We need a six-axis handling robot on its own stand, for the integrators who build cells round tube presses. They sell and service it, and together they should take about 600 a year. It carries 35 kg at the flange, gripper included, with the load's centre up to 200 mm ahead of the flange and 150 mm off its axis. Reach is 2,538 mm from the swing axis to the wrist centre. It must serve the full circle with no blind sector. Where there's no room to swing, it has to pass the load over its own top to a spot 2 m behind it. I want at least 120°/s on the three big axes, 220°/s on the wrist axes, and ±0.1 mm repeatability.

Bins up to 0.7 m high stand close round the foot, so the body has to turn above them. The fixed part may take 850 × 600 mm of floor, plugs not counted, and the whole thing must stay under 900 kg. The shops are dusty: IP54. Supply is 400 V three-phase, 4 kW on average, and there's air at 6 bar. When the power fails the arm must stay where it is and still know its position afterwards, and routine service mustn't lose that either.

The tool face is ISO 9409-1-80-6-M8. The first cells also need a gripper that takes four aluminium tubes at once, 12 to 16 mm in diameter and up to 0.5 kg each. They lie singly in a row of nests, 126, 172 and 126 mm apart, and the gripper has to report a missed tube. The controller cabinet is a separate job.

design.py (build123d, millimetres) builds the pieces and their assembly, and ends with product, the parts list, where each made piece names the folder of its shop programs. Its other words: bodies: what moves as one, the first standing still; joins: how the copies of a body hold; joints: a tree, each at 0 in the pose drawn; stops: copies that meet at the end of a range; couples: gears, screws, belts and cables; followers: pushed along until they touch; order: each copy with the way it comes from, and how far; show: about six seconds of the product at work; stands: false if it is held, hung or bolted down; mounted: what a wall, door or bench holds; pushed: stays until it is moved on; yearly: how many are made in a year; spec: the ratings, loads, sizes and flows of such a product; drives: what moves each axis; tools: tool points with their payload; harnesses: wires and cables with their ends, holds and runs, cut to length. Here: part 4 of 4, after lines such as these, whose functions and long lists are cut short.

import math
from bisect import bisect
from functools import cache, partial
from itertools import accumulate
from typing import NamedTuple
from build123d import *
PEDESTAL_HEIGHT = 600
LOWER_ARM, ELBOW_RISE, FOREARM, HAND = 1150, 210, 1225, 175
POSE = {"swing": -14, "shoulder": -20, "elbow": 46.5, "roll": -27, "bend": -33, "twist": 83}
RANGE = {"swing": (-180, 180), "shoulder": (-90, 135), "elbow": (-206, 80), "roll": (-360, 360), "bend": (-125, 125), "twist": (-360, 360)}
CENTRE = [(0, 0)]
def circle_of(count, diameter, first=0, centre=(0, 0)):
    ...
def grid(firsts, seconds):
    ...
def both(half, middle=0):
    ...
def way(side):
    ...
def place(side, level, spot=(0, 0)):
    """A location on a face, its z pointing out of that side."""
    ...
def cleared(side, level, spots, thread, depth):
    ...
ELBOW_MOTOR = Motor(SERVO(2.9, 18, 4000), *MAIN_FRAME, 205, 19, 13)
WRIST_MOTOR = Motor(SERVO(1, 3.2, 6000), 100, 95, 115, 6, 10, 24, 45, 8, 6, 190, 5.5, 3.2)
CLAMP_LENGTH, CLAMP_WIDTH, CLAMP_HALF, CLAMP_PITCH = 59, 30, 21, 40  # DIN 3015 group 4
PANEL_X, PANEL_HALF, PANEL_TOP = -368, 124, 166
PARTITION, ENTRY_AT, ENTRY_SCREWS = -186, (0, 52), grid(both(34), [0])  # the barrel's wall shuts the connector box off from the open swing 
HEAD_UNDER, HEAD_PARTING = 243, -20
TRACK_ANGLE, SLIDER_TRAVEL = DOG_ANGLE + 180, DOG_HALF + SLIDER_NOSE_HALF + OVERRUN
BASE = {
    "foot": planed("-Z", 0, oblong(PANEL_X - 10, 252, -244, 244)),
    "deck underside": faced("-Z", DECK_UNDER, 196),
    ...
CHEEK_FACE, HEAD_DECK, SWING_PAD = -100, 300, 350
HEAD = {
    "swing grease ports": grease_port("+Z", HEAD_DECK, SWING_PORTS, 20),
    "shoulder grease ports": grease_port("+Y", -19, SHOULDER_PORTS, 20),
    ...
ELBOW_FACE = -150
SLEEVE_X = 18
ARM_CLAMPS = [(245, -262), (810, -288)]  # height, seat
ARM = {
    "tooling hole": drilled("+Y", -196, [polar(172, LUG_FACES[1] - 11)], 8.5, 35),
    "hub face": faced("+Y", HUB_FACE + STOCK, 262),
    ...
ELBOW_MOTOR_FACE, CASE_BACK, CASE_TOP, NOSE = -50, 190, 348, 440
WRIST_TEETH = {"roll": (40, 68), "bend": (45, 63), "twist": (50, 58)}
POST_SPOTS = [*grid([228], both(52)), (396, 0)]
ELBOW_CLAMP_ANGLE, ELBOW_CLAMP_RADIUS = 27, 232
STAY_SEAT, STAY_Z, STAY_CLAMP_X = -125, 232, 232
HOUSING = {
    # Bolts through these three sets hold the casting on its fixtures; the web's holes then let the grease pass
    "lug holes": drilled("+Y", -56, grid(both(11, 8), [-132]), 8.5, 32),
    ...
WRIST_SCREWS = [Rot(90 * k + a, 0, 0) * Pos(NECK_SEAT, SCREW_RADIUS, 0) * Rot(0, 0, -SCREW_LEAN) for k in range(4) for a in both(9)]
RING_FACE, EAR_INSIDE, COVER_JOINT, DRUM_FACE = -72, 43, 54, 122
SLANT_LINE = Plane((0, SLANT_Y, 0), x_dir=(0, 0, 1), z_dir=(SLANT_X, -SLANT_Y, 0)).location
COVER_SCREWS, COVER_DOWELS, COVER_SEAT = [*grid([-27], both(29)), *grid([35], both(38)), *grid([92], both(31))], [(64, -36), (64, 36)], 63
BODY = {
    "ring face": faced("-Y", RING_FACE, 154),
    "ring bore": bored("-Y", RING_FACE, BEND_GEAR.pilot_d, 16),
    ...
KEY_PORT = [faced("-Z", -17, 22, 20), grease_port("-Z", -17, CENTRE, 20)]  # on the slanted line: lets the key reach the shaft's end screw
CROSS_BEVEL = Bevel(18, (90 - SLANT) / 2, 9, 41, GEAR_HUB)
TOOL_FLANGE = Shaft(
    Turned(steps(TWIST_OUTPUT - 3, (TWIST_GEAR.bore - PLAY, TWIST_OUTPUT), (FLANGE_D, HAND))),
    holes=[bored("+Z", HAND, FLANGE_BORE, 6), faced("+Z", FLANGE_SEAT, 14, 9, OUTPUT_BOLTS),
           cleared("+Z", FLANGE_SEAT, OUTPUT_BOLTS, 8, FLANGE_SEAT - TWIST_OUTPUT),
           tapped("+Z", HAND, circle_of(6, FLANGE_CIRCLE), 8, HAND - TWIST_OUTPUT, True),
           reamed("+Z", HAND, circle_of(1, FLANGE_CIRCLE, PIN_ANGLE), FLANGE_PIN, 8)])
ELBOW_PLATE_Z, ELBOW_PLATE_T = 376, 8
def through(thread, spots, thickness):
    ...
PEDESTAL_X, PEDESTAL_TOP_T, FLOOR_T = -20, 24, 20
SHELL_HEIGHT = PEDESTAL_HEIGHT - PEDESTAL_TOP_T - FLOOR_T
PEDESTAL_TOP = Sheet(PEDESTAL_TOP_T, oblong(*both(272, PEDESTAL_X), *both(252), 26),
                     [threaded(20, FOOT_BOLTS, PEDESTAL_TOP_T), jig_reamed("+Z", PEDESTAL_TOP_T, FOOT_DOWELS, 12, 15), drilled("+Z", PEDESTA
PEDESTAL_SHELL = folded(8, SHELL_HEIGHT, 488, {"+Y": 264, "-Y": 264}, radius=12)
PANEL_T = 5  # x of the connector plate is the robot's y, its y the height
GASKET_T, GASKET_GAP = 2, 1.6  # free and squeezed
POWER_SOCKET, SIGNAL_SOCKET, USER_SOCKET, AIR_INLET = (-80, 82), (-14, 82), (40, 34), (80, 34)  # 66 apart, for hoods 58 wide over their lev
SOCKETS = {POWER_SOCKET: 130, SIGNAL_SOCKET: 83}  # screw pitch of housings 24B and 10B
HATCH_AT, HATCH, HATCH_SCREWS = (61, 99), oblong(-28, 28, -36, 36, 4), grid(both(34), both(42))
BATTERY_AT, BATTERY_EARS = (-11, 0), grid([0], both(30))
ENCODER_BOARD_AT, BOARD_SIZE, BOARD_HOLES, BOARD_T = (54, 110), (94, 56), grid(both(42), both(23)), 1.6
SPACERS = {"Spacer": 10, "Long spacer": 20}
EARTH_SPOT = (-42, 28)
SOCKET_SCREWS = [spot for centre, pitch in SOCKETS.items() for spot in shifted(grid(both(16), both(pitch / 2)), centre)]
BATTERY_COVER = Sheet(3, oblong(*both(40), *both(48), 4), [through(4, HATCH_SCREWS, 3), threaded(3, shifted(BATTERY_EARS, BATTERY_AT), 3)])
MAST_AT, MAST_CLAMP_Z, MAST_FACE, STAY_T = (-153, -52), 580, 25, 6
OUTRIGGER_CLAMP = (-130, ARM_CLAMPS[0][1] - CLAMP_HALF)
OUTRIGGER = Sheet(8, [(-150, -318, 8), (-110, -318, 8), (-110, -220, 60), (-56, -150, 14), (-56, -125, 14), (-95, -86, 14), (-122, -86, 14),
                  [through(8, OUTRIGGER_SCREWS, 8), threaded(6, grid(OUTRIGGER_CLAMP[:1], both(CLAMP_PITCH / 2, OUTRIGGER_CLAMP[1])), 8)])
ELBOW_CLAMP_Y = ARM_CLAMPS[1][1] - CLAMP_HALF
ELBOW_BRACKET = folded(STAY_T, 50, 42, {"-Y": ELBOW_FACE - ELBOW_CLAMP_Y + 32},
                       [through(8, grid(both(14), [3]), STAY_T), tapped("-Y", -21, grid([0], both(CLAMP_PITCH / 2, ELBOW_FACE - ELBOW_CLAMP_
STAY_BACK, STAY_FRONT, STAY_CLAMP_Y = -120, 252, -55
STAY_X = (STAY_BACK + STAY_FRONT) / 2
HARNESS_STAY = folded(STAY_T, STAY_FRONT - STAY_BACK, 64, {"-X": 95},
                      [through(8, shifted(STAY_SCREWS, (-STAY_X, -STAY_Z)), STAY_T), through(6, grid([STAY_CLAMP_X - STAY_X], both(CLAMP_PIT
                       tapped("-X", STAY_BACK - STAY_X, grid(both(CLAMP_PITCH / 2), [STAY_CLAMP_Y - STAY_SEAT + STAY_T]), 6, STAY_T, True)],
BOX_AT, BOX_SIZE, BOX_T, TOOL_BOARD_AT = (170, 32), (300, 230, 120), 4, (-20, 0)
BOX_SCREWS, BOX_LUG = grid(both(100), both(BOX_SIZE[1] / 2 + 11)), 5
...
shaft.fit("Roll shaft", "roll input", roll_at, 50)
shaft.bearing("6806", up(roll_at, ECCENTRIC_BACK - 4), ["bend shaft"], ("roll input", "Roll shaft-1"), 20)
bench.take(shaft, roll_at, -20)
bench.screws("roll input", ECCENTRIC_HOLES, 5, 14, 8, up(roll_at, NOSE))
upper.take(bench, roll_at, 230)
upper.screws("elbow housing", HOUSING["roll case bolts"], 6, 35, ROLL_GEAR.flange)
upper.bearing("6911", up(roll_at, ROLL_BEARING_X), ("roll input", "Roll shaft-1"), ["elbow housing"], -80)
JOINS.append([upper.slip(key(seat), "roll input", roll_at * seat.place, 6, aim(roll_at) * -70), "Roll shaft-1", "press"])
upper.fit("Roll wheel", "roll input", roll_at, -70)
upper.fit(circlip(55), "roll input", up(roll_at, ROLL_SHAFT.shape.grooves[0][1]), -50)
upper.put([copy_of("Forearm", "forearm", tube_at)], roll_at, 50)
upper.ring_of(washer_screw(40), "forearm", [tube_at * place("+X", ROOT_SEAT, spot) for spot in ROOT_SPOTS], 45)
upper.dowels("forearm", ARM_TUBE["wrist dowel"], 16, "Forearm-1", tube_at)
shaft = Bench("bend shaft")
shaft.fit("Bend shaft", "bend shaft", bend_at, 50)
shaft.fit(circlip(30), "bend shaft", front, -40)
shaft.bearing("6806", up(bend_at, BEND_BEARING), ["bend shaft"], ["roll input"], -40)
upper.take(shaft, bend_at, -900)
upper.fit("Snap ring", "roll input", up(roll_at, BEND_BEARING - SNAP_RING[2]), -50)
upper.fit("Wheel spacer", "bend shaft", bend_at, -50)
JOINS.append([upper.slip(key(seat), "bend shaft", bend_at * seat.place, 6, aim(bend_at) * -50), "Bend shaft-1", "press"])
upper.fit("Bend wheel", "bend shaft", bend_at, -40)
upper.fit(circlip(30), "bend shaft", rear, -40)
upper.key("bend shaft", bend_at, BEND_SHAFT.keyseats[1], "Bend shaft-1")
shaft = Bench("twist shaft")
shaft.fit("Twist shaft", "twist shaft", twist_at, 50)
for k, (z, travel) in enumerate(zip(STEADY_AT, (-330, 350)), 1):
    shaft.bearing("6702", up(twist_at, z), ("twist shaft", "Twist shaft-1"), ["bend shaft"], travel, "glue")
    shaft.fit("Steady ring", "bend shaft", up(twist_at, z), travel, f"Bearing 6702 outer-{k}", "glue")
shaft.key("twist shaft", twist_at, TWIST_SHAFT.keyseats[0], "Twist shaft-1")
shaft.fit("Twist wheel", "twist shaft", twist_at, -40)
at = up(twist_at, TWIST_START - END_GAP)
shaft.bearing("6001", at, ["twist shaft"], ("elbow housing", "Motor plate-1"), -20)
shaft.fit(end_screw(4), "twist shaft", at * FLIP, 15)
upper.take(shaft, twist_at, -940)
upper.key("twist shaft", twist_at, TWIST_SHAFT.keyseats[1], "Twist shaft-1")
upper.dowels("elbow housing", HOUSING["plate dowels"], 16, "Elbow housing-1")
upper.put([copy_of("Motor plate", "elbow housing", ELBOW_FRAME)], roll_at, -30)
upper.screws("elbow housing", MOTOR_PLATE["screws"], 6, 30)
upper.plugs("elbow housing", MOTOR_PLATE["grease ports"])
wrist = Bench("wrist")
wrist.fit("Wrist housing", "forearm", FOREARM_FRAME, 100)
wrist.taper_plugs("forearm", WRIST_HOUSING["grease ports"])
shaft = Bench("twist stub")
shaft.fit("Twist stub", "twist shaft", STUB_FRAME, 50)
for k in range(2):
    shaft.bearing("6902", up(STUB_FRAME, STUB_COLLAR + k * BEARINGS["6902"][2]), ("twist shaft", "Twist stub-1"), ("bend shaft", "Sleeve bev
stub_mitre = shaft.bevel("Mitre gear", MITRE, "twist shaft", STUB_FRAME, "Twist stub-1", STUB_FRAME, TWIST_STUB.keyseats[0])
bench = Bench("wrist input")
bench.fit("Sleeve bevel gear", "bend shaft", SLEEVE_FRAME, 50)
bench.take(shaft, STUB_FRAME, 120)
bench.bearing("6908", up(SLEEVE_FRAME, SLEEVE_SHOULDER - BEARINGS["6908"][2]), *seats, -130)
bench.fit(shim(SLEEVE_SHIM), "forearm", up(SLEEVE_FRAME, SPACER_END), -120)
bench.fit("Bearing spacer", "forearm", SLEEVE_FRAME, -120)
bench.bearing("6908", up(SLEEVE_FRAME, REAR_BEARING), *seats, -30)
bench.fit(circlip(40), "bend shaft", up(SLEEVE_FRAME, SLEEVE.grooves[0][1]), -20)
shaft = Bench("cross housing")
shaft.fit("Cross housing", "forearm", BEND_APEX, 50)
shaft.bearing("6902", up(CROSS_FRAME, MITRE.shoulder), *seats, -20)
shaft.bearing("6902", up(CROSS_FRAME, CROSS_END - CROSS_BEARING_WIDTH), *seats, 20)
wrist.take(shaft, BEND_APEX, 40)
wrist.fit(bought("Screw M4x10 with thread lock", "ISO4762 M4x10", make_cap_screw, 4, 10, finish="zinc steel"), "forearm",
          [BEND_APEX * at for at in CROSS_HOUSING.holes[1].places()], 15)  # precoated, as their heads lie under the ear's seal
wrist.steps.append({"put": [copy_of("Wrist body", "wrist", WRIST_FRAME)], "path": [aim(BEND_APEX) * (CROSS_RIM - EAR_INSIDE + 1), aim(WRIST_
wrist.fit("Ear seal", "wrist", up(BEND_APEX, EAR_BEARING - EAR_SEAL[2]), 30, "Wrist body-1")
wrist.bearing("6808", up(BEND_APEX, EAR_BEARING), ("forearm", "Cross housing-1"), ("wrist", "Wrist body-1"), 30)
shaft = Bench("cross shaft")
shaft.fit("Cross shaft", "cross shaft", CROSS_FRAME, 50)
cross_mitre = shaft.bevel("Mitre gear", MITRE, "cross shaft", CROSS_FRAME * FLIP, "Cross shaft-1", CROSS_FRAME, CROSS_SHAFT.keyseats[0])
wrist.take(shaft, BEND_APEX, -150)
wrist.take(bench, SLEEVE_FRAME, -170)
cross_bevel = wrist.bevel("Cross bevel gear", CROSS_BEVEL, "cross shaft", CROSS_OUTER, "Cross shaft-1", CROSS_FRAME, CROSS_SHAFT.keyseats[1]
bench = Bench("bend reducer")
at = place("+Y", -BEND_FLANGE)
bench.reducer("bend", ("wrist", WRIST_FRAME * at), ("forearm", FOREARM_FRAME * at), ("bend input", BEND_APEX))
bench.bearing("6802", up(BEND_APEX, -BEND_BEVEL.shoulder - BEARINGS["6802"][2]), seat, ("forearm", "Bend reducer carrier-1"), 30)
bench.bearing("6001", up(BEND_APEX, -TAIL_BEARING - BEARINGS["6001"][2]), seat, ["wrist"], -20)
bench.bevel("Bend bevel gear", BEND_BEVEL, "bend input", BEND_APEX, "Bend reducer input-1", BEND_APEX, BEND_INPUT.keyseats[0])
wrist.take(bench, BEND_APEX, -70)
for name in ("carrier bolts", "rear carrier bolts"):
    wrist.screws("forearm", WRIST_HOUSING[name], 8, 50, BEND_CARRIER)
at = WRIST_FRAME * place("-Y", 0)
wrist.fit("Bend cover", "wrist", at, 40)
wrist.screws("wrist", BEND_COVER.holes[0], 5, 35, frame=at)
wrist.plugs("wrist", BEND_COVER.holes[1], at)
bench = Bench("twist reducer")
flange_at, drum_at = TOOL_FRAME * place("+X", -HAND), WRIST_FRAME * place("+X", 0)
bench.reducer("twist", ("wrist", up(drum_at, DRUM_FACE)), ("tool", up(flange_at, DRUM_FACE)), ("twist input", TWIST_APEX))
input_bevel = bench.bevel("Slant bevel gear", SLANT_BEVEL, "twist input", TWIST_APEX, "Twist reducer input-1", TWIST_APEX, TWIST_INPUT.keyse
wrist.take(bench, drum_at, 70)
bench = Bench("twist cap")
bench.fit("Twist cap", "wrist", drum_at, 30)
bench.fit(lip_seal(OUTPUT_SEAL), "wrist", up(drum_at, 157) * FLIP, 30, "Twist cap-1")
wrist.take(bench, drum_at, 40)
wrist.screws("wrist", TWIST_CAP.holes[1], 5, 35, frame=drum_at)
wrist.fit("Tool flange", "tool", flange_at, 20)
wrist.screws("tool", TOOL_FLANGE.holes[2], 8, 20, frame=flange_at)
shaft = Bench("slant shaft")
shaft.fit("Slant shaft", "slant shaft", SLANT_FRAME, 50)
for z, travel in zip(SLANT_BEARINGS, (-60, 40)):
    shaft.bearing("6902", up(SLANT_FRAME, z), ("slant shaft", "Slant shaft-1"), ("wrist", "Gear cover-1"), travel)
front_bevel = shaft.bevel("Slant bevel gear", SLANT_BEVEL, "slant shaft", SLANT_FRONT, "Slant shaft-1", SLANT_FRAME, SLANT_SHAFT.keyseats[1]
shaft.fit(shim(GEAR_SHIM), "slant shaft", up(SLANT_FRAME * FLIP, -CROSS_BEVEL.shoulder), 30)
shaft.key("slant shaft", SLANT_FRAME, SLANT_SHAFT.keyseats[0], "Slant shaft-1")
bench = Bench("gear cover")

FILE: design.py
bench.fit("Gear cover", "wrist", WRIST_FRAME, 50)
rear_bevel, = bench.put([copy_of("Cross bevel gear", "slant shaft", SLANT_FRAME * FLIP)], BEND_APEX, -60)
bench.take(shaft, SLANT_FRAME, 80)
bench.slip(end_screw(4), "slant shaft", up(SLANT_FRAME * FLIP, CROSS_BEVEL.toe), 11, aim(WRIST_FRAME * SLANT_LINE, "+Y") * 70)
wrist.dowels("wrist", BODY["cover dowels"], 16, "Wrist body-1")
wrist.take(bench, BEND_APEX, 50)
wrist.screws("wrist", BODY["cover screws"], 5, 16, COVER_SEAT - COVER_JOINT)
wrist.plugs("wrist", KEY_PORT[1], WRIST_FRAME * SLANT_LINE)
wrist.taper_plugs("wrist", BODY["grease port"], 4.5)
# The bend shaft's key enters 12 before the twist shaft's, and each shaft is turned into line by hand, through the open seat of its motor
upper.take(wrist, roll_at, 80)
upper.one_by_one(washer_screw(35), "forearm", [tube_at * at * place("-X", 0) for at in WRIST_SCREWS], 60)
for name in WRIST_TEETH:
    upper.motor(name, "Wrist", WRIST_MOTOR, "elbow housing", WRIST_MOUNTS[name], WRIST_ROTORS[name][0], f"{name.title()} pinion", WRIST_MOTOR.shaft_length + 1)
robot.take(upper, elbow_at, -60)
robot.screws("lower arm", ARM["top bolts"], 10, 50)
robot.plugs("lower arm", ARM["top grease port"])
robot.motor("elbow", "Elbow", ELBOW_MOTOR, "elbow housing", ELBOW_MOUNT, ELBOW_MOUNT, "Elbow reducer input", INPUT_SCREW_SEAT)

# Elbow plate, junction box and valves
robot.fit("Post", "elbow housing", [ELBOW_FRAME * Pos(*spot) for spot in POST_SPOTS], 20)
plate_at = up(ELBOW_FRAME, ELBOW_PLATE_Z + ELBOW_PLATE_T)
bench, at = Bench("elbow plate"), up(plate_at, -ELBOW_PLATE_T)
riser_at = plate_at * Pos(*CONDUIT_AT) * Rot(0, 0, CONDUIT_AIM)
bench.fit("Elbow plate", "elbow housing", at, 20)
bench.fit("Clamp riser", "elbow housing", riser_at, 30)
bench.screws("elbow housing", RISER_SCREWS, 6, 25, frame=at)
robot.take(bench, at, 20)
robot.fit(bought("Countersunk screw M8x55", "ISO10642 M8x55", make_sunk_screw, 8, 55, finish="zinc steel"), "elbow housing", [plate_at * Pos(*spot) for spot in POST_SPOTS], 60)
valves_at, box_at = plate_at * Pos(*VALVES_AT), plate_at * Pos(*BOX_AT)
bench = Bench("junction box")
bench.fit("Junction box", "elbow housing", box_at, 20)
GLANDS = {}
for (name, (side, spot)), bore in zip(BOX_GLANDS.items(), (7, 7, 9)):
    insert = "with a sealing insert for four 3.2 mm cables" if name == "sensors" else f"closed to {bore} mm"
    at = box_at * place(side, sum(way(side)) * BOX_SIZE[0] / 2, spot)
    gland = bought(f"Gland {bore}", f"cable gland IP68 M20x1.5, {insert}", make_gland, bore, finish="grey plastic", material="PA6", threads=stud(20, 9, 1.5))
    GLANDS[name] = bench.fit(gland, "elbow housing", at, 15), at
    bench.slip("Gland nut", "elbow housing", up(at, -BOX_T) * FLIP, 15, aim(box_at) * 150)


def mount_board(bench, piece, body, at, spacer):
    bench.fit(spacer, body, [at * Pos(*spot) for spot in BOARD_HOLES], 15)
    bench.fit(piece, body, up(at, SPACERS[spacer]), 20)
    bench.screws(body, through(3, BOARD_HOLES, SPACERS[spacer] + BOARD_T), 3, 6, frame=at)


robot.take(bench, box_at, 30)
robot.screws("elbow housing", through(5, BOX_SCREWS, BOX_LUG), 5, 12, frame=box_at)
mount_board(robot, "Tool board", "elbow housing", box_at * Pos(*TOOL_BOARD_AT, BOX_BOSS), "Spacer")
robot.fit("Valve island", "elbow housing", valves_at, 30)
robot.screws("elbow housing", through(5, VALVE_SCREWS, 12), 5, 20, frame=valves_at)

# Harness brackets and clamps
bracket_at = elbow_at * Rot(0, 0, ELBOW_CLAMP_ANGLE) * Pos(ELBOW_CLAMP_RADIUS, 2 * CLAMP_HALF)
robot.fit("Elbow bracket", "elbow housing", bracket_at, 20)
robot.screws("elbow housing", HOUSING["bracket screws"], 8, 16, ELBOW_BRACKET.thickness)
stay_at = ELBOW_FRAME * place("+Y", STAY_SEAT - HARNESS_STAY.thickness, (STAY_X, STAY_Z))
robot.fit("Harness stay", "elbow housing", stay_at, -20)
robot.screws("elbow housing", HOUSING["stay screws"], 8, 25, HARNESS_STAY.thickness)
TURN, TIES = Rot(0, 0, 90), {}
for name, body, at, radius in (("pad", "head", HEAD_FRAME * HEAD["tie mount"].places()[0], 6.2), ("strip", "elbow housing", plate_at * Pos(*PLATE_TIE), 4)):
    at *= TURN.inverse()
    TIES[name] = robot.fit("Tie mount", body, at, 15), at, radius
    robot.screws(body, through(5, CENTRE, 4), 5, 10, frame=at)
robot.earth("base", "base", BASE_FRAME * BASE["earth screw"].places()[0])
robot.earth("arm", "lower arm", ARM_FRAME * ARM["earth screw"].places()[0] * TURN.inverse())
robot.fit("Earth screw", "base", BASE_FRAME * BASE["site earth screw"].places()[0], 15)
entry_at = BASE_FRAME * place("-X", PARTITION, ENTRY_AT)
robot.fit("Cable entry", "base", entry_at, 230)
robot.fit(washer_screw(30), "base", [BASE_FRAME * at for at in BASE["entry screws"].places(ENTRY_T)], 35)
robot.clamp("mast", "head", mast_at * place("-Y", MAST_FACE, (0, MAST_CLAMP_Z - HEAD_DECK)), TRUNK_CLAMP)
robot.clamp("outrigger", "head", HEAD_FRAME * Pos(*OUTRIGGER_CLAMP, HEAD_DECK + OUTRIGGER.thickness) * TURN, ARM_CLAMP)
for name, (z, y), guard in zip(("lower", "upper"), ARM_CLAMPS, (1, -1)):
    robot.clamp(name, "lower arm", ARM_FRAME * place("-Y", y, (SLEEVE_X, z)), ARM_CLAMP, guard=guard)
robot.clamp("bracket", "elbow housing", bracket_at * place("-Y", -CLAMP_HALF, (0, ELBOW_FACE - ELBOW_CLAMP_Y)) * TURN, ARM_CLAMP)
robot.clamp("case", "elbow housing", stay_at * Pos(STAY_CLAMP_X - STAY_X, 0) * FLIP * TURN, ARM_CLAMP, cap_screw(6, 65))
robot.clamp("stay", "elbow housing", ELBOW_FRAME * place("-X", STAY_BACK, (STAY_CLAMP_Y, STAY_Z)) * TURN, ARM_CLAMP)

# Connector plate
panel_at = BASE_FRAME * place("+X", PANEL_X - GASKET_GAP - PANEL_T)
bench = Bench("connector plate")
bench.fit("Connector plate", "base", panel_at, 20)
for piece, spot in zip(("Power socket", "Signal socket"), SOCKETS):
    bench.fit(piece, "base", panel_at * Pos(*spot) * FLIP, 30)
bench.screws("base", cleared("-Z", -4, SOCKET_SCREWS, 4, 0), 4, 8, frame=panel_at)
bench.fit("User socket", "base", panel_at * Pos(*USER_SOCKET) * FLIP, 20)
bench.fit("Air inlet", "base", panel_at * Pos(*AIR_INLET) * FLIP, 20)
bench.earth("plate", "base", panel_at * Pos(*EARTH_SPOT, PANEL_T))
mount_board(bench, "Encoder board", "base", panel_at * Pos(*ENCODER_BOARD_AT, PANEL_T), "Long spacer")
bench.fit("Panel gasket", "base", up(panel_at, PANEL_T), 60)
robot.take(bench, panel_at, -50)
robot.screws("base", BASE["panel screws"], 5, 16, GASKET_GAP + PANEL_T)
hatch_at = panel_at * Pos(*HATCH_AT, -GASKET_GAP)
battery_at = hatch_at * Pos(*BATTERY_AT)
bench = Bench("battery")
bench.fit("Battery cover", "base", up(hatch_at, -BATTERY_COVER.thickness), 20)
bench.fit("Hatch gasket", "base", hatch_at, 20)
bench.fit("Battery", "base", battery_at, 20)
bench.screws("base", through(3, BATTERY_EARS, 3), 3, 6, frame=battery_at)
robot.take(bench, panel_at, -30)
robot.screws("base", cleared("-Z", -BATTERY_COVER.thickness, HATCH_SCREWS, 4, 0), 4, 10, frame=hatch_at)

# On site: pedestal, arm and gripper
site = Bench()
site.fit("Floor plate", "base", up(BASE_FRAME, -PEDESTAL_HEIGHT), 50)
for side in ("+X", "-X"):
    at = BASE_FRAME * place(side, PEDESTAL_X - sum(way(side)) * PEDESTAL_SHELL.outline.sides["+Y"], (0, -PEDESTAL_TOP_T - SHELL_HEIGHT / 2)) * TURN
    shell, = site.put([copy_of("Pedestal shell", "base", at)], BASE_FRAME, 600)
    JOINS += [[shell, "Floor plate-1", "weld"], [shell, "Pedestal top-1", "weld"]]  # MAG fillet welds
JOINS.append(["Pedestal shell-1", "Pedestal shell-2", "weld"])  # two butt seams
top_at = up(BASE_FRAME, -PEDESTAL_TOP_T)
site.fit("Pedestal top", "base", top_at, 50)
site.dowels("base", PEDESTAL_TOP.holes[1], 30, "Pedestal top-1", top_at)
site.take(robot, BASE_FRAME, 100)
for piece, lift, travel in ((bought("Washer M20", "ISO7089 M20", make_ring, 21, 37, 3, finish="blackened steel"), 0, 10), (cap_screw(20, 55), 3, 60)):
    site.ring_of(piece, "base", [BASE_FRAME * at for at in BASE["foot bolts"].places(lift)], travel)
adapter_at = ADAPTER_FRAME * place("+X", 0)
site.dowels("tool", TOOL_FLANGE.holes[4], 16, "Tool flange-1", flange_at)
site.fit("Adapter", "tool", adapter_at, 30)
site.screws("tool", ADAPTER.holes[1], 8, 20, frame=adapter_at)
site.dowels("tool", ADAPTER.holes[4], 16, "Adapter-1", adapter_at)
hand = Bench("gripper")

beam_at = GRIPPER_FRAME * Pos(0, BEAM_Y, sum(BEAM_CORES) / 2)
hand.put([copy_of("Beam", "tool", beam_at)], adapter_at, 50)
hand.dowels("tool", BEAM_PINS, 20, "Beam-1", beam_at)
hand.put([copy_of("Beam bracket", "tool", GRIPPER_FRAME)], adapter_at, -30)
hand.screws("tool", cleared("-X", ADAPTER_T, BEAM_BRACKET["beam bolts"].spots, 8, 0), 8, 40, frame=GRIPPER_FRAME)
hand_clamp_at = GRIPPER_FRAME * place("+Z", BEAM_CORES[0] + 15, (TOOL_CLAMP_X, BEAM_Y))
for x in both(CONDUIT_CLAMP[3] / 2):
    hand.put([copy_of(slot_nut(6), "tool", hand_clamp_at * Pos(x, 0))], adapter_at, BEAM_END)
JAWS = {}
for k, x in enumerate(STATIONS, 1):
    at = GRIPPER_FRAME * Pos(x, 0, 0)
    for spot in GRIPPER_BOLTS:
        hand.put([copy_of(slot_nut(5), "tool", at * place("+Y", -GRIPPER_HALF[1], spot))], adapter_at, BEAM_END - x + 40)
    bench = Bench(f"station {k}")
    jaws = {f"jaw {k}": at, f"counter jaw {k}": at * Rot(0, 0, 180)}
    parts = [copy_of("Gripper body", "tool", at), copy_of("Gripper cylinder", "tool", at), *(copy_of("Gripper jaw", *jaw) for jaw in jaws.items())]
    bench.put(parts, at, 50)
    bench.screws("tool", CYLINDER_HOLES, 3, 30, CYLINDER_HEIGHT, at)
    bench.fit("Hose fitting", "tool", [at * port for port in GRIPPER_PORTS.places()], 10)
    for (body, jaw_at), jaw in zip(jaws.items(), parts[2:]):
        bench.fit("Finger", body, jaw_at, -20)
        bench.screws(body, FINGER[1], 4, 20, frame=jaw_at)
        JAWS[body] = jaw_at, jaw
    bench.dowels(f"jaw {k}", FINGER[2], 30, f"Finger-{2 * k - 1}", at)
    sensor_at = at * place("+X", GRIPPER_HALF[0])
    bench.fit("Sensor plate", "tool", sensor_at, 20)
    bench.screws("tool", SENSOR_PLATE.holes[0], 4, 10, frame=sensor_at)
    bench.fit("Sensor", "tool", sensor_at, 20)
    bench.screws("tool", through(3, SENSOR_SCREWS, 13), 3, 12, frame=sensor_at)
    hand.take(bench, at * place("+Y", 0), 30)
    hand.screws("tool", cleared("+Y", GRIPPER_SEAT, GRIPPER_BOLTS, 5, 0), 5, 45, frame=at)
site.take(hand, adapter_at, 40)
gripper_screw = site.screws("tool", BEAM_BRACKET["bolts"], 8, 25, frame=GRIPPER_FRAME)
site.clamp("plate", "elbow housing", up(riser_at, RISER_HEIGHT) * TURN, CONDUIT_CLAMP, washer_screw(80))
site.clamp("hand", "tool", hand_clamp_at, CONDUIT_CLAMP, washer_screw(70))
bench, lid_at = Bench("lid"), up(box_at, BOX_SIZE[2])
bench.fit("Box lid", "elbow housing", lid_at, -30)
bench.fit("Lid gasket", "elbow housing", up(lid_at, LID_GROOVE[1]) * FLIP, 20)
site.take(bench, lid_at, 30)
site.screws("elbow housing", LID_THREADS, 4, 20, 10, box_at)

# ---------------------------------------------------------------- joints and drives

# Swing, shoulder and elbow meet their buffers 3 degrees beyond the range, and each is at zero where its home pin passes from one link into the next.
# The wrist is at zero where a straightedge touches the four gauge pins along its right side; the twist is set by the tool flange's pin hole.
LINKS = list(FRAMES)
JOINTS = [{"name": name, "type": "hinge", "on": on, "moves": moves, "at": FRAMES[moves].position + aim(FRAMES[moves], side) * level, "axis": aim(FRAMES[moves], side),
           "range": [end - POSE[name] for end in RANGE[name]]}
          for name, on, moves, side, level in zip(POSE, LINKS, LINKS[1:], "ZYYXYX", (HEAD_UNDER, 0, 0, NOSE - FOREARM, 0, 0))]
JOINTS.append({"name": "slider", "type": "hinge", "on": "base", "moves": "slider", "at": slider_at.position, "axis": aim(slider_at), "range": both(SLIDER_TRAVEL)})
COUPLES = []


def geared(body, on, frame, drive, ratio, between, **words):
    JOINTS.append({"name": body, "type": "hinge", "on": on, "moves": body, "at": frame.position, "axis": aim(frame)})
    COUPLES.append({"follows": body, "drive": drive, "ratio": ratio, "between": between, **words})


for name, body, on, frame, sense in (("swing", "swing input", "head", HEAD_FRAME, 1), ("shoulder", "shoulder rotor", "head", SHOULDER_MOUNT, -1),
                                     ("elbow", "elbow rotor", "elbow housing", ELBOW_MOUNT, 1), ("roll", "roll input", "elbow housing", roll_at, -1),
                                     ("bend", "bend input", "forearm", BEND_APEX, -1), ("twist", "twist input", "wrist", TWIST_APEX, -1)):
    output = "case" if name == "bend" else "carrier"
    geared(body, on, frame, name, sense * REDUCERS[name][0].ratio, [f"{name.title()} reducer input-1", f"{name.title()} reducer {output}-1"], unit=True)
geared("swing rotor", "head", SWING_ROTOR, "swing input", SWING_STAGE, ["Swing pinion-1", "Swing wheel-1"])
# The wrist is a differential: the bend motor also turns with roll, the cross shaft with bend, and the twist motor with both.
geared("bend shaft", "forearm", SLEEVE_FRAME, "bend input", SLEEVE_STAGE, ["Sleeve bevel gear-1", "Bend bevel gear-1"])
geared("slant shaft", "wrist", SLANT_FRAME, "twist input", SLANT_STAGE, [front_bevel, input_bevel])
geared("cross shaft", "forearm", CROSS_FRAME, "slant shaft", -CROSS_STAGE, [cross_bevel, rear_bevel])
geared("twist shaft", "forearm", STUB_FRAME, "cross shaft", -MITRE_STAGE, [stub_mitre, cross_mitre])
for name, (frame, ratio) in WRIST_ROTORS.items():
    geared(f"{name} rotor", "elbow housing", frame, "roll input" if name == "roll" else f"{name} shaft", ratio, [f"{name.title()} pinion-1", f"{name.title()} wheel-1"])

RATINGS = {  # N m rated and peak, which the reducers limit; degrees a second
    "swing": (1960, 4900, 180), "shoulder": (3720, 9300, 140), "elbow": (1225, 3060, 178), "roll": (178, 520, 250), "bend": (167, 410, 250), "twist": (99, 280, 360)}
DRIVES = [{"joint": name, "by": MOTORS[name][2][::3], "rated": rated, "peak": peak, "speed": speed, "brake": True,
           **({"with": {"bend": "roll", "twist": "bend"}[name]} if name in ("bend", "twist") else {})} for name, (rated, peak, speed) in RATINGS.items()]
for body, (at, jaw) in JAWS.items():
    JOINTS.append({"name": body, "type": "slide", "on": "tool", "moves": body, "at": spot_in(at, 15, 0, JAW_FACE), "axis": aim(at, "-X"), "range": [-JAW_OPENING, JAW_STROKE]})
    if body.startswith("counter"):
        COUPLES.append({"follows": body, "drive": body[8:], "ratio": 1, "between": [jaw, JAWS[body[8:]][1]], "unit": True})
    else:
        DRIVES.append({"joint": body, "by": [f"Gripper body-{body[-1]}", jaw], "rated": 140, "peak": 140, "speed": 100})


# ---------------------------------------------------------------- wiring where it is covered
# The controller stands in its own cabinet with the six servo amplifiers, the brake relays and the stop circuit; its stop button
# opens the amplifiers' contactors and drops the brakes. Its cables plug into the two sockets at the base.
#   400 V three-phase, one amplifier a motor: swing 18 A, shoulder 20 A, elbow 13 A on 40 A contacts, wrist 3.2 A each on 16 A contacts; power socket, harness "Arm"
#   Protective earth: with each motor's phases, and from the socket's frame to connector plate, base and lower arm; the site's strap goes on the connector box
#   24 V brakes, one relay a motor: 0.9 A on the main axes, 0.4 A at the wrist; power socket, harness "Arm"
#   24 V 0.2 A encoder supply and six data pairs: signal socket, harness "Signal", encoder board
#   5 V 0.6 A from the encoder board, 3.6 V back-up from the battery: one screened cable an encoder, harness "Arm"; FG takes the screens to the controller's earth
#   24 V 0.3 A user supply, four inputs and four outputs: user socket, harness "Arm", tool board; then "Valves" and "Tool"
#   Air at 6 bar: inlet, harness "Arm", valve island; two hoses a gripper, harness "Tool"

SIGNAL_NETS = ["+24V", *(f"{axis.upper()}_P" for axis in POSE), "GND", "GND", *(f"{axis.upper()}_N" for axis in POSE), "FG"]
VALVE_NETS = ["OUT1", "OUT2", "OUT3", "OUT4", "GND"]
USER_NETS = ["+24V", "IN1", "IN2", "IN3", "IN4", "GND", *VALVE_NETS[:4]]
CORE_COLOURS = ["white", "brown", "green", "yellow", "grey", "pink", "blue", "red", "black", "violet"]
DUTY = 0.7  # a working cycle's lasting current over the rated one, for which the contacts are sized; holding the payload at full reach takes 0.65 at the shoulder
# The power socket's contacts, module by module: swing, shoulder, elbow; the three wrist motors; the brakes; then the frame's earth terminals
MODULES = [14.6 * (k - 2.5) for k in range(6)]
POWER_CONTACTS = [*(spot for v in MODULES[:3] for spot in grid((-12, -4, 4, 12), [v])), *(spot for v in (*both(3, MODULES[3]), MODULES[4]) for spot in grid((-9, -3, 3, 9), [v])),
                  *grid(range(-10, 11, 4), both(3, MODULES[5])), *grid((-8, 0, 8), [-50])]


def encoder_nets(axis):
    return ["+5V", "GND", "BAT", "GND", f"{axis.upper()}_P", f"{axis.upper()}_N", "FG"]


class Harness(dict):
    def __init__(self, name, **words):
        super().__init__(name=name, ends={}, holds={}, runs=[], wires=[], cables=[], **words)
        HARNESSES.append(self)

    def end(self, name, on, by, mouth, **words):
        self["ends"][name] = {"on": on, "by": by, "at": mouth.position, "out": aim(mouth), "row": aim(mouth, "+X"), **words}

    def insert(self, name, on, mouth, spots):
        self.end(name, on, "ferrule", mouth, pins={str(k): spot_in(mouth, *spot) for k, spot in enumerate(spots, 1)})

    def plug(self, name, board, ref, **words):
        self["ends"][name] = {"board": f"{board}-1", "ref": ref, **words}

    def hold(self, name, at, side="+Z", **words):
        self["holds"][name] = {"at": at.position, "along": aim(at, side), **words}

    def clamps(self, *names):
        for name in names:
            at, sizes, half = CLAMPS[name]
            self.hold(name, up(at, sizes[2]), "+Y", by=half, after=half)

    def gland(self, name):
        self.hold("gland", up(GLANDS[name][1], 7), by=GLANDS[name][0])

    def run(self, start, length, end, frame=None, *points, **words):
        self["runs"].append({"via": [start, length, *(spot_in(frame, *p) for p in points), end], **words})

    def cable(self, kind, d, start, end, nets=(), pins=None, amps=0.1):
        cores = [[net, str(k + 1), str(pins[k] if pins else k + 1), "screen" if net == "FG" else CORE_COLOURS[k], amps] for k, net in enumerate(nets)]
        self["cables"].append({"kind": kind, "d": d, "from": start, "to": end, **({"cores": cores} if cores else {})})


HARNESSES = []
loom = Harness("Signal", after="Encoder board-1")
loom.insert("socket", "Signal socket-1", panel_at * Pos(*SIGNAL_SOCKET, 12), grid(both(4), range(-21, 22, 6)))
loom.plug("board", "Encoder board", "J1")
loom.run("socket", 140, "board", panel_at, (10, 86, 82), cover="twisted")
loom["wires"] += [[net, f"socket.{k}", f"board.{k}", "AWG24 " + {"V": "red", "D": "black", "P": "blue", "N": "white", "G": "green"}[net[-1]], 0.2] for k, net in enumerate(SIGNAL_NETS, 1)]

loom = Harness("Battery", after="@connector plate")
loom.end("pack", "Battery-1", "lead", battery_at * place("+X", 15, (18, 9)), pitch=3)
loom.plug("board", "Encoder board", "J8", keyed="either of the two battery sockets")
loom.run("pack", 80, "board", panel_at, (80, 122, 10), (85, 108, 8), (78, 96, 3), cover="twisted")
loom["wires"] += [["CELL1", "pack.1", "board.1", "AWG26 red", 0.01], ["GND", "pack.2", "board.2", "AWG26 black", 0.01]]

loom = Harness("Arm", after="Washer screw M6x30-1")
loom.insert("power", "Power socket-1", panel_at * Pos(*POWER_SOCKET, 12), POWER_CONTACTS)
loom.insert("user", "User socket-1", panel_at * Pos(*USER_SOCKET, 14), circle_of(10, 11))
loom.end("inlet", "Air inlet-1", "fitting", panel_at * Pos(*AIR_INLET, 14))
for pin, (name, (screw, at)) in enumerate(EARTHS.items(), 37):
    loom.end(f"{name} earth", screw, "ring M6", at * place("+X", 0), row=aim(at))
    loom["wires"].append(["PE", f"power.{pin}", f"{name} earth.1", f"{2.5 if name == 'arm' else 4} mm2 flex 600 V green-yellow"])
loom.end("air", "Valve island-1", "fitting", valves_at * place("+Y", 64, (17, 30)))
loom.plug("tool board", "Tool board", "J1", fitted_in_place=True)
loom.hold("base", up(entry_at, ENTRY_T / 2), "-Z", by="Cable entry-1")
loom.clamps("mast", "outrigger", "lower", "upper", "bracket", "case", "stay")
loom.gland("user")
for name, (mount, at, radius) in TIES.items():
    loom.hold(name, at * Pos(16, 0, 9 + radius), "+Y", tie=mount)
loom.hold("panel", up(entry_at, 55), "-Z")
loom.hold("arm", ARM_FRAME * Pos(SLEEVE_X, -285, 350))
loom.hold("head", HEAD_FRAME * Pos(MAST_AT[0], -48, 455))
loom.hold("elbow", ELBOW_FRAME * Pos(STAY_BACK - CLAMP_HALF, -10, STAY_Z), "+Y")
for k, (axis, (sizes, mount, (stator, brake, encoder, _))) in enumerate((axis, MOTORS[axis]) for axis in POSE):
    power, signal = (mount * mouth for mouth in motor_sockets(sizes))
    small = sizes is WRIST_MOTOR
    loom.end(f"{axis} power", stator if small else brake, "M23", power, fitted_in_place=True, keyed="marked sleeve and length")
    loom.end(f"{axis} encoder", encoder, "M12 8", signal, fitted_in_place=True, keyed="marked sleeve and length")
    loom.plug(f"{axis} signal", "Encoder board", f"J{k + 2}", keyed="marked sleeve")
    loom.run(f"{axis} signal", (142, 150, 165, 132, 143, 157)[k], "panel")
    loom.cable("6x0.14 screened robot cable, twisted pairs", 5, f"{axis} signal", f"{axis} encoder", encoder_nets(axis))
    contacts = [*range(4 * k + 1, 4 * k + 5), 2 * k + 25, 2 * k + 26]
    leads = [*((f"{axis} {phase}", colour, round(DUTY * sizes.amps, 1)) for phase, colour in zip("UVW", ("red", "white", "black"))), ("PE", "green-yellow", 0),
             *((f"{axis} brake{pole}", colour, 0.4 if small else 0.9) for pole, colour in zip("+-", ("brown", "blue")))]
    cores = [[net, str(contact), pin, colour, amps] for contact, pin, (net, colour, amps) in zip(contacts, "126345", leads)]
    if small:
        loom["cables"].append({"kind": "6x0.5 robot cable 600 V", "d": 6.7, "from": "power", "to": f"{axis} power", "cores": cores})
    else:
        sections = [2.5 if sizes is ELBOW_MOTOR else 4] * 4 + [0.5] * 2
        loom["wires"] += [[net, f"power.{contact}", f"{axis} power.{pin}", f"{mm2} mm2 flex 600 V {colour}", amps] for mm2, (net, contact, pin, colour, amps) in zip(sections, cores)]
loom.cable("10x0.2 robot cable", 6.8, "user", "tool board", USER_NETS, amps=0.3)
loom.cable("PU hose, blue", 8, "inlet", "air")
SLEEVED = {"cover": "black sleeve"}
loom.run("power", 155, "panel", **SLEEVED)
for name, length in (("user", 130), ("inlet", 156)):
    loom.run(name, length, "panel")
loom.run("plate earth", 150, "panel", panel_at, (-12, 28, 25), (-8, 36, 80))
loom.run("base earth", 175, "panel", BASE_FRAME, (-205, 0, 108), (-270, 5, 100), (-280, 0, 70))
loom.run("panel", 45, "base", **SLEEVED)
# Through the swing axis the cables lie untied and greased in a slack braid, so that each (8 across at most) twists by itself: 180 degrees a metre
loom.run("base", 1020, "mast", BASE_FRAME, (-65, 0, 60), (-10, 0, 140), (-3, 3, 350), (-12, 14, 585), (-75, 10, 680), (-145, -5, 655), cover="braid")
loom.run("mast", 125, "head", **SLEEVED)
loom.run("head", 435, "swing power", HEAD_FRAME, (-215, -30, 400), (-285, 60, 470), (-275, 120, 580), **SLEEVED)
loom.run("head", 425, "swing encoder", HEAD_FRAME, (-205, -30, 410), (-225, 50, 500), (-210, 105, 630))
loom.run("head", 480, "pad", HEAD_FRAME, (-200, -30, 375), (-205, 100, 345), (-160, 220, 338), **SLEEVED)
loom.run("pad", 255, "shoulder power", HEAD_FRAME, (50, 228, 325), (120, 200, 315), **SLEEVED)
loom.run("pad", 260, "shoulder encoder", HEAD_FRAME, (70, 235, 345), (135, 235, 380))
loom.run("head", 440, "outrigger", HEAD_FRAME, (-185, -85, 365), (-255, -180, 335), (-220, -270, 329), **SLEEVED)
loom.run("outrigger", 610, "lower", HEAD_FRAME, (50, -283, 365), (150, -283, 510), (125, -283, 655), **SLEEVED)
loom.run("lower", 106, "arm", **SLEEVED)
loom.run("arm", 105, "arm earth")
loom.run("arm", 463, "upper", **SLEEVED)
loom.run("upper", 680, "bracket", ARM_FRAME, (-5, -309, 960), (20, -309, 1085), (110, -309, 1108), **SLEEVED)
loom.run("bracket", 415, "case", ELBOW_FRAME, (310, -295, 165), (365, -225, 205), (320, -160, 230), **SLEEVED)
loom.run("case", 452, "stay", ELBOW_FRAME, (-50, -160, STAY_Z), (-130, -143, STAY_Z), **SLEEVED)
loom.run("stay", 45, "elbow", **SLEEVED)
loom.run("elbow", 215, "roll power", ELBOW_FRAME, (-100, 60, 270))
loom.run("elbow", 250, "bend power", ELBOW_FRAME, (-110, 35, 236), (-75, -10, 236), (-50, -62, 236))
loom.run("elbow", 270, "twist power", ELBOW_FRAME, (-110, 105, 205))
loom.run("elbow", 360, "elbow power", ELBOW_FRAME, (-170, 70, 190), (-235, 89, 60), **SLEEVED)
loom.run("elbow", 215, "roll encoder", ELBOW_FRAME, (-165, 50, 255), (-140, 30, 295))
loom.run("elbow", 250, "bend encoder", ELBOW_FRAME, (-141, 35, 195), (-141, -20, 160), (-115, -65, 178))
loom.run("elbow", 165, "twist encoder", ELBOW_FRAME, (-130, 60, 195))
loom.run("elbow", 355, "elbow encoder", ELBOW_FRAME, (-150, 90, 180), (-165, 135, 50))
loom.run("elbow", 365, "gland", ELBOW_FRAME, (-135, 80, 290), (-85, 92, 410))
loom.run("gland", 185, "tool board", box_at, (-90, 45, 75), (-52, 24, 80))

loom.run("elbow", 645, "strip", ELBOW_FRAME, (-135, 120, 280), (-70, 180, 385), (100, 176, 400))
loom.run("strip", 195, "air", ELBOW_FRAME, (395, 160, 405))

loom = Harness("Valves", after=gripper_screw)
loom.plug("board", "Tool board", "J6", fitted_in_place=True)
loom.end("island", "Valve island-1", "M12 5", valves_at * place("+Y", 64, (-17, 30)))
loom.gland("valves")
loom.run("board", 230, "gland", box_at, (25, 35, 85))
loom.run("gland", 230, "island", ELBOW_FRAME, (385, 135, 484), (390, 175, 450))
loom.cable("5x0.25 PUR cable", 6.5, "board", "island", VALVE_NETS)

loom = Harness("Tool", after=gripper_screw)
loom.clamps("plate", "hand")
loom.gland("sensors")
loom.run("gland", 155, "plate")
loom.run("plate", 1980, "hand", ELBOW_FRAME, (610, -45, 440), (740, -100, 270), (850, -220, 70), (1100, -300, -10), (1350, -260, 120), (1450, -110, 290),
         cover="conduit 29")
last = "hand"
for k, (x, row) in enumerate(zip(STATIONS, VALVE_ROWS), 1):
    at = GRIPPER_FRAME * Pos(x, 0, 0)
    if k == 1:
        to_sensor, to_port, lead = (215, (-70, 12, -5), (0, 5, 28)), 92, []
    else:
        loom.hold(f"tie {k}", at * Pos(-50, BEAM_Y - 15 - 3.9 * math.sqrt(5 - k), BEAM_CORES[0]), "+X", tie="Beam-1")
        loom.run(last, 235 if k == 2 else x - STATIONS[k - 2] + 2, f"tie {k}", at, *[(-192, 3, -20), (-142, -38, -30), (-92, -58, -65)] * (k == 2), cover="ties")
        last, to_sensor, to_port, lead = f"tie {k}", (185, (10, -60, -50), (35, -30, 5)), 160, [(-25, -60, -52), (-50, -45, -30)]
    loom.plug(f"input {k}", "Tool board", f"J{k + 1}", fitted_in_place=True, keyed="numbered sleeve")
    loom.end(f"sensor {k}", f"Sensor-{k}", "M8 3", at * place("+X", GRIPPER_HALF[0]) * SENSOR_SOCKET, keyed="length")
    loom.run(f"input {k}", 272 - 14 * k, "gland", box_at, (16 * k - 35, -50, 75))
    loom.run(last, to_sensor[0], f"sensor {k}", at, *to_sensor[1:])
    loom.cable("3x0.14 robot cable", 3.2, f"input {k}", f"sensor {k}", ["SENSE", "GND", f"IN{k}"], (1, 3, 4), 0.03)
    for n, (side, valve, port) in enumerate(zip(("shut", "open"), VALVE_PORTS[2 * k - 2:], GRIPPER_PORTS.spots)):
        ends = f"valve {k} {side}", f"gripper {k} {side}"
        loom.end(ends[0], "Valve island-1", "fitting", valves_at * place("+X", VALVE_FACE, valve))
        loom.end(ends[1], f"Hose fitting-{2 * k - 1 + n}", "fitting", at * GRIPPER_PORTS.places(FITTING_LENGTH)[n])
        loom.run(ends[0], 392 + 20 * k - 1.25 * valve[1], "plate", valves_at, (105 - valve[1], row, 65), (45, row - 5, 104), (-25, row / 2 - 45, 102), (-20, -118, 85))
        loom.run(last, to_port + port[0], ends[1], at, *lead, (-70, port[0] - 15, -42))
        loom.cable("PU hose, blue", 4, *ends)


def copies(name):
    piece = MAKERS[name]()
    return [at * piece for at in PLACES[name]]


if __name__ == "__main__":
    assembly = Compound(children=[
        *copies("Floor plate"),  # Floor plate
        *copies("Pedestal shell"),  # Pedestal shell
        *copies("Pedestal top"),  # Pedestal top
        *copies("Base"),  # Base
        *copies("Turning head"),  # Turning head
        *copies("Lower arm"),  # Lower arm
        *copies("Elbow housing"),  # Elbow housing
        *copies("Forearm"),  # Forearm
        *copies("Wrist housing"),  # Wrist housing
        *copies("Wrist body"),  # Wrist body
        *copies("Gear cover"),  # Gear cover
        *copies("Motor plate"),  # Motor plate
        *copies("Bend cover"),  # Bend cover
        *copies("Twist cap"),  # Twist cap
        *copies("Tool flange"),  # Tool flange
        *copies("Cable tube"),  # Cable tube
        *copies("Swing pinion"),  # Swing pinion
        *copies("Swing wheel"),  # Swing wheel
        *copies("Roll pinion"),  # Roll pinion
        *copies("Roll wheel"),  # Roll wheel
        *copies("Bend pinion"),  # Bend pinion
        *copies("Bend wheel"),  # Bend wheel
        *copies("Twist pinion"),  # Twist pinion
        *copies("Twist wheel"),  # Twist wheel
        *copies("Sleeve bevel gear"),  # Sleeve bevel gear
        *copies("Bend bevel gear"),  # Bend bevel gear
        *copies("Mitre gear"),  # Mitre gear
        *copies("Cross bevel gear"),  # Cross bevel gear
        *copies("Slant bevel gear"),  # Slant bevel gear
        *copies("Roll shaft"),  # Roll shaft
        *copies("Bend shaft"),  # Bend shaft
        *copies("Twist shaft"),  # Twist shaft
        *copies("Twist stub"),  # Twist stub
        *copies("Cross shaft"),  # Cross shaft
        *copies("Slant shaft"),  # Slant shaft
        *copies("Cross housing"),  # Cross housing
        *copies("Bearing spacer"),  # Bearing spacer
        *copies("Wheel spacer"),  # Wheel spacer
        *copies("Stop block"),  # Stop block
        *copies("Stop pin"),  # Stop pin
        *copies("Connector plate"),  # Connector plate
        *copies("Battery cover"),  # Battery cover
        *copies("Encoder board"),  # Encoder board
        *copies("Harness mast"),  # Harness mast
        *copies("Outrigger"),  # Outrigger
        *copies("Harness guard"),  # Harness guard
        *copies("Elbow bracket"),  # Elbow bracket
        *copies("Harness stay"),  # Harness stay
        *copies("Post"),  # Post
        *copies("Elbow plate"),  # Elbow plate
        *copies("Clamp riser"),  # Clamp riser
        *copies("Swing dog"),  # Swing dog
        *copies("Swing slider"),  # Swing slider
        *copies("Tool board"),  # Tool board
        *copies("Adapter"),  # Adapter
        *copies("Beam bracket"),  # Beam bracket
        *copies("Beam"),  # Beam
        *copies("Finger"),  # Finger
        *copies("Sensor plate"),  # Sensor plate
        *copies("Panel gasket"),  # Panel gasket
        *copies("Hatch gasket"),  # Hatch gasket
        *copies("Grease plug"),  # Grease plug
        *copies("Taper plug"),  # Taper plug
        *copies("Stop pad"),  # Stop pad
        *copies("Stop sleeve"),  # Stop sleeve
        *copies("Swing buffer"),  # Swing buffer
        *copies("Snap ring"),  # Snap ring
        *copies("Steady ring"),  # Steady ring
        *copies("Ear seal"),  # Ear seal
        *copies("Swing grommet"),  # Swing grommet
        *copies("Cable entry"),  # Cable entry
        *copies("Earth screw"),  # Earth screw
        *copies("Junction box"),  # Junction box
        *copies("Box lid"),  # Box lid
        *copies("Lid gasket"),  # Lid gasket
        *copies("Power socket"),  # Power socket
        *copies("Signal socket"),  # Signal socket
        *copies("User socket"),  # User socket
        *copies("Air inlet"),  # Air inlet
        *copies("Battery"),  # Battery
        *copies("Spacer"),  # Spacer
        *copies("Long spacer"),  # Long spacer
        *copies("Tie mount"),  # Tie mount
        *copies("Gland nut"),  # Gland nut
        *copies("Valve island"),  # Valve island
        *copies("Sensor"),  # Sensor
        *copies("Gripper body"),  # Gripper body
        *copies("Gripper cylinder"),  # Gripper cylinder
        *copies("Hose fitting"),  # Hose fitting
        *copies("Gripper jaw"),  # Gripper jaw
        *copies("Swing stator"),  # Swing stator
        *copies("Swing rotor"),  # Swing rotor
        *copies("Swing brake"),  # Swing brake
        *copies("Swing encoder"),  # Swing encoder
        *copies("Shoulder stator"),  # Shoulder stator
        *copies("Shoulder rotor"),  # Shoulder rotor
        *copies("Shoulder brake"),  # Shoulder brake
        *copies("Shoulder encoder"),  # Shoulder encoder
        *copies("Elbow stator"),  # Elbow stator
        *copies("Elbow rotor"),  # Elbow rotor
        *copies("Elbow brake"),  # Elbow brake
        *copies("Elbow encoder"),  # Elbow encoder
        *copies("Wrist stator"),  # Wrist stator
        *copies("Wrist rotor"),  # Wrist rotor
        *copies("Wrist brake"),  # Wrist brake
        *copies("Wrist encoder"),  # Wrist encoder
        *copies("Swing reducer case"),  # Swing reducer case
        *copies("Swing reducer carrier"),  # Swing reducer carrier
        *copies("Swing reducer input"),  # Swing reducer input
        *copies("Shoulder reducer case"),  # Shoulder reducer case
        *copies("Shoulder reducer carrier"),  # Shoulder reducer carrier
        *copies("Shoulder reducer input"),  # Shoulder reducer input
        *copies("Elbow reducer case"),  # Elbow reducer case
        *copies("Elbow reducer carrier"),  # Elbow reducer carrier
        *copies("Elbow reducer input"),  # Elbow reducer input
        *copies("Roll reducer case"),  # Roll reducer case
        *copies("Roll reducer carrier"),  # Roll reducer carrier
        *copies("Roll reducer input"),  # Roll reducer input
        *copies("Bend reducer case"),  # Bend reducer case
        *copies("Bend reducer carrier"),  # Bend reducer carrier
        *copies("Bend reducer input"),  # Bend reducer input
        *copies("Twist reducer case"),  # Twist reducer case
        *copies("Twist reducer carrier"),  # Twist reducer carrier
        *copies("Twist reducer input"),  # Twist reducer input
        *copies("O ring 280.8x2"),  # O ring 280.8x2
        *copies("Screw M6x25"),  # Screw M6x25
        *copies("Bearing 6818 inner"),  # Bearing 6818 inner
        *copies("Bearing 6818 outer"),  # Bearing 6818 outer
        *copies("Lip seal 75x95x10"),  # Lip seal 75x95x10
        *copies("Screw M16x50"),  # Screw M16x50
        *copies("Screw M16x70"),  # Screw M16x70
        *copies("Lip seal 55x72x9"),  # Lip seal 55x72x9
        *copies("Screw M16x55"),  # Screw M16x55
        *copies("Screw M5x16"),  # Screw M5x16
        *copies("O ring 111.1x2"),  # O ring 111.1x2
        *copies("Key 10x8x50"),  # Key 10x8x50
        *copies("End screw M8"),  # End screw M8
        *copies("Screw M12x40"),  # Screw M12x40
        *copies("Dowel 16x40"),  # Dowel 16x40
        *copies("Screw M12x45"),  # Screw M12x45
        *copies("Screw M8x16"),  # Screw M8x16
        *copies("Screw M8x20"),  # Screw M8x20
        *copies("O ring 251.8x2"),  # O ring 251.8x2
        *copies("Screw M10x45"),  # Screw M10x45
        *copies("Screw M8x45"),  # Screw M8x45
        *copies("O ring 182.8x2"),  # O ring 182.8x2
        *copies("End screw M10"),  # End screw M10
        *copies("O ring 126.8x2"),  # O ring 126.8x2
        *copies("Bearing 6806 inner"),  # Bearing 6806 inner
        *copies("Bearing 6806 outer"),  # Bearing 6806 outer
        *copies("Screw M5x14"),  # Screw M5x14
        *copies("Screw M6x35"),  # Screw M6x35
        *copies("Bearing 6911 inner"),  # Bearing 6911 inner
        *copies("Bearing 6911 outer"),  # Bearing 6911 outer
        *copies("Key 5x5x18"),  # Key 5x5x18
        *copies("Circlip 55"),  # Circlip 55
        *copies("Washer screw M6x40"),  # Washer screw M6x40
        *copies("Dowel 6x16"),  # Dowel 6x16
        *copies("Circlip 30"),  # Circlip 30
        *copies("Key 5x5x10"),  # Key 5x5x10
        *copies("Bearing 6702 inner"),  # Bearing 6702 inner
        *copies("Bearing 6702 outer"),  # Bearing 6702 outer
        *copies("Key 4x4x12"),  # Key 4x4x12
        *copies("Bearing 6001 inner"),  # Bearing 6001 inner
        *copies("Bearing 6001 outer"),  # Bearing 6001 outer
        *copies("End screw M4"),  # End screw M4
        *copies("Screw M6x30"),  # Screw M6x30
        *copies("Bearing 6902 inner"),  # Bearing 6902 inner
        *copies("Bearing 6902 outer"),  # Bearing 6902 outer
        *copies("Shim 12x18x1"),  # Shim 12x18x1

        *copies("Key B 4x4x12"),  # Key B 4x4x12
        *copies("Bearing 6908 inner"),  # Bearing 6908 inner
        *copies("Bearing 6908 outer"),  # Bearing 6908 outer
        *copies("Shim 50x62x0.5"),  # Shim 50x62x0.5
        *copies("Circlip 40"),  # Circlip 40
        *copies("Bearing 6802 inner"),  # Bearing 6802 inner
        *copies("Bearing 6802 outer"),  # Bearing 6802 outer
        *copies("Screw M4x10"),  # Screw M4x10
        *copies("Screw M4x10 with thread lock"),  # Screw M4x10 with thread lock
        *copies("Bearing 6808 inner"),  # Bearing 6808 inner
        *copies("Bearing 6808 outer"),  # Bearing 6808 outer
        *copies("O ring 112.8x2"),  # O ring 112.8x2
        *copies("Screw M8x50"),  # Screw M8x50
        *copies("Screw M5x35"),  # Screw M5x35
        *copies("O ring 106.8x2"),  # O ring 106.8x2
        *copies("Lip seal 85x105x7"),  # Lip seal 85x105x7
        *copies("Washer screw M6x35"),  # Washer screw M6x35
        *copies("O ring 91.8x2"),  # O ring 91.8x2
        *copies("Key 8x7x28"),  # Key 8x7x28
        *copies("End screw M6"),  # End screw M6
        *copies("Screw M6x20"),  # Screw M6x20
        *copies("Screw M10x50"),  # Screw M10x50
        *copies("Countersunk screw M8x55"),  # Countersunk screw M8x55
        *copies("Gland 7"),  # Gland 7
        *copies("Gland 9"),  # Gland 9
        *copies("Screw M5x12"),  # Screw M5x12
        *copies("Screw M3x6"),  # Screw M3x6
        *copies("Screw M5x20"),  # Screw M5x20
        *copies("Screw M8x25"),  # Screw M8x25
        *copies("Screw M5x10"),  # Screw M5x10
        *copies("Washer screw M6x30"),  # Washer screw M6x30
        *copies("Clamp half 30"),  # Clamp half 30
        *copies("Cover plate 40"),  # Cover plate 40
        *copies("Screw M6x55"),  # Screw M6x55
        *copies("Clamp half 25"),  # Clamp half 25
        *copies("Screw M6x65"),  # Screw M6x65
        *copies("Screw M4x8"),  # Screw M4x8
        *copies("Dowel 12x30"),  # Dowel 12x30
        *copies("Washer M20"),  # Washer M20
        *copies("Screw M20x55"),  # Screw M20x55
        *copies("Dowel 8x16"),  # Dowel 8x16
        *copies("Dowel 5x20"),  # Dowel 5x20
        *copies("Screw M8x40"),  # Screw M8x40
        *copies("Slot nut M6"),  # Slot nut M6
        *copies("Slot nut M5"),  # Slot nut M5
        *copies("Screw M3x30"),  # Screw M3x30
        *copies("Screw M4x20"),  # Screw M4x20
        *copies("Dowel 5x30"),  # Dowel 5x30
        *copies("Screw M3x12"),  # Screw M3x12
        *copies("Screw M5x45"),  # Screw M5x45
        *copies("Washer screw M6x80"),  # Washer screw M6x80
        *copies("Clamp half 38"),  # Clamp half 38
        *copies("Cover plate 52"),  # Cover plate 52
        *copies("Washer screw M6x70"),  # Washer screw M6x70
    ])

JAWS_OPEN, JAWS_SHUT, JAWS_HOME = ({f"jaw {k + 1}": travel for k in range(len(STATIONS))} for travel in (-JAW_OPENING, JAW_STROKE, 0))
product = {
    "name": "Six-axis handling robot, 35 kg, 2538 mm reach, on a pedestal with a tube gripper",
    "yearly": 600,
    "pieces": {name: PIECES[name] for name in PLACES},
    "bodies": BODIES,
    "joins": JOINS,
    "joints": JOINTS,
    "stops": [{"joint": "slider", "at": end, "between": ["Swing slider-1", f"Swing buffer-{k}"]} for k, end in enumerate(both(SLIDER_TRAVEL), 1)],
    "followers": [{"joint": "slider", "between": ["Swing slider-1", "Swing dog-1"], "pushed": True}],
    "couples": COUPLES,
    "drives": DRIVES,
    "tools": [{"on": "Tool flange-1", "at": TOOL_FRAME.position, "payload_kg": 35}],
    "order": ORDER + site.steps,
    "harnesses": HARNESSES,
    "show": [
        {"move": {"swing": -45, "shoulder": 50, "elbow": -25, "roll": 27, "bend": -18, "twist": -23, **JAWS_OPEN}, "seconds": 1.5},
        {"move": JAWS_SHUT, "seconds": 0.3},
        {"move": {"swing": 20, "shoulder": 10, "elbow": -45, "roll": 117, "bend": 80, "twist": -113}, "seconds": 1.5},
        {"move": {"swing": 140, "shoulder": 45, "elbow": -35, "roll": 27, "bend": -3, "twist": -23}, "seconds": 1.6},
        {"move": JAWS_OPEN, "seconds": 0.3},
        {"move": dict.fromkeys(POSE, 0) | JAWS_HOME, "seconds": 1.8},
    ],
    "stands": False,
    "mounted": ["Floor plate-1"],  # by eight M20 anchors, which belong to the floor
    "spec": {"grams": 780000, "mates": [["Tool flange-1", "PCD 80"]], "volts": 400, "watts": 4000, "ip": 54,
             "loads": [{"on": "Tool flange-1", "newtons": 343, "way": [0, 0, -1], "at": TOOL_FRAME.position}]},
}
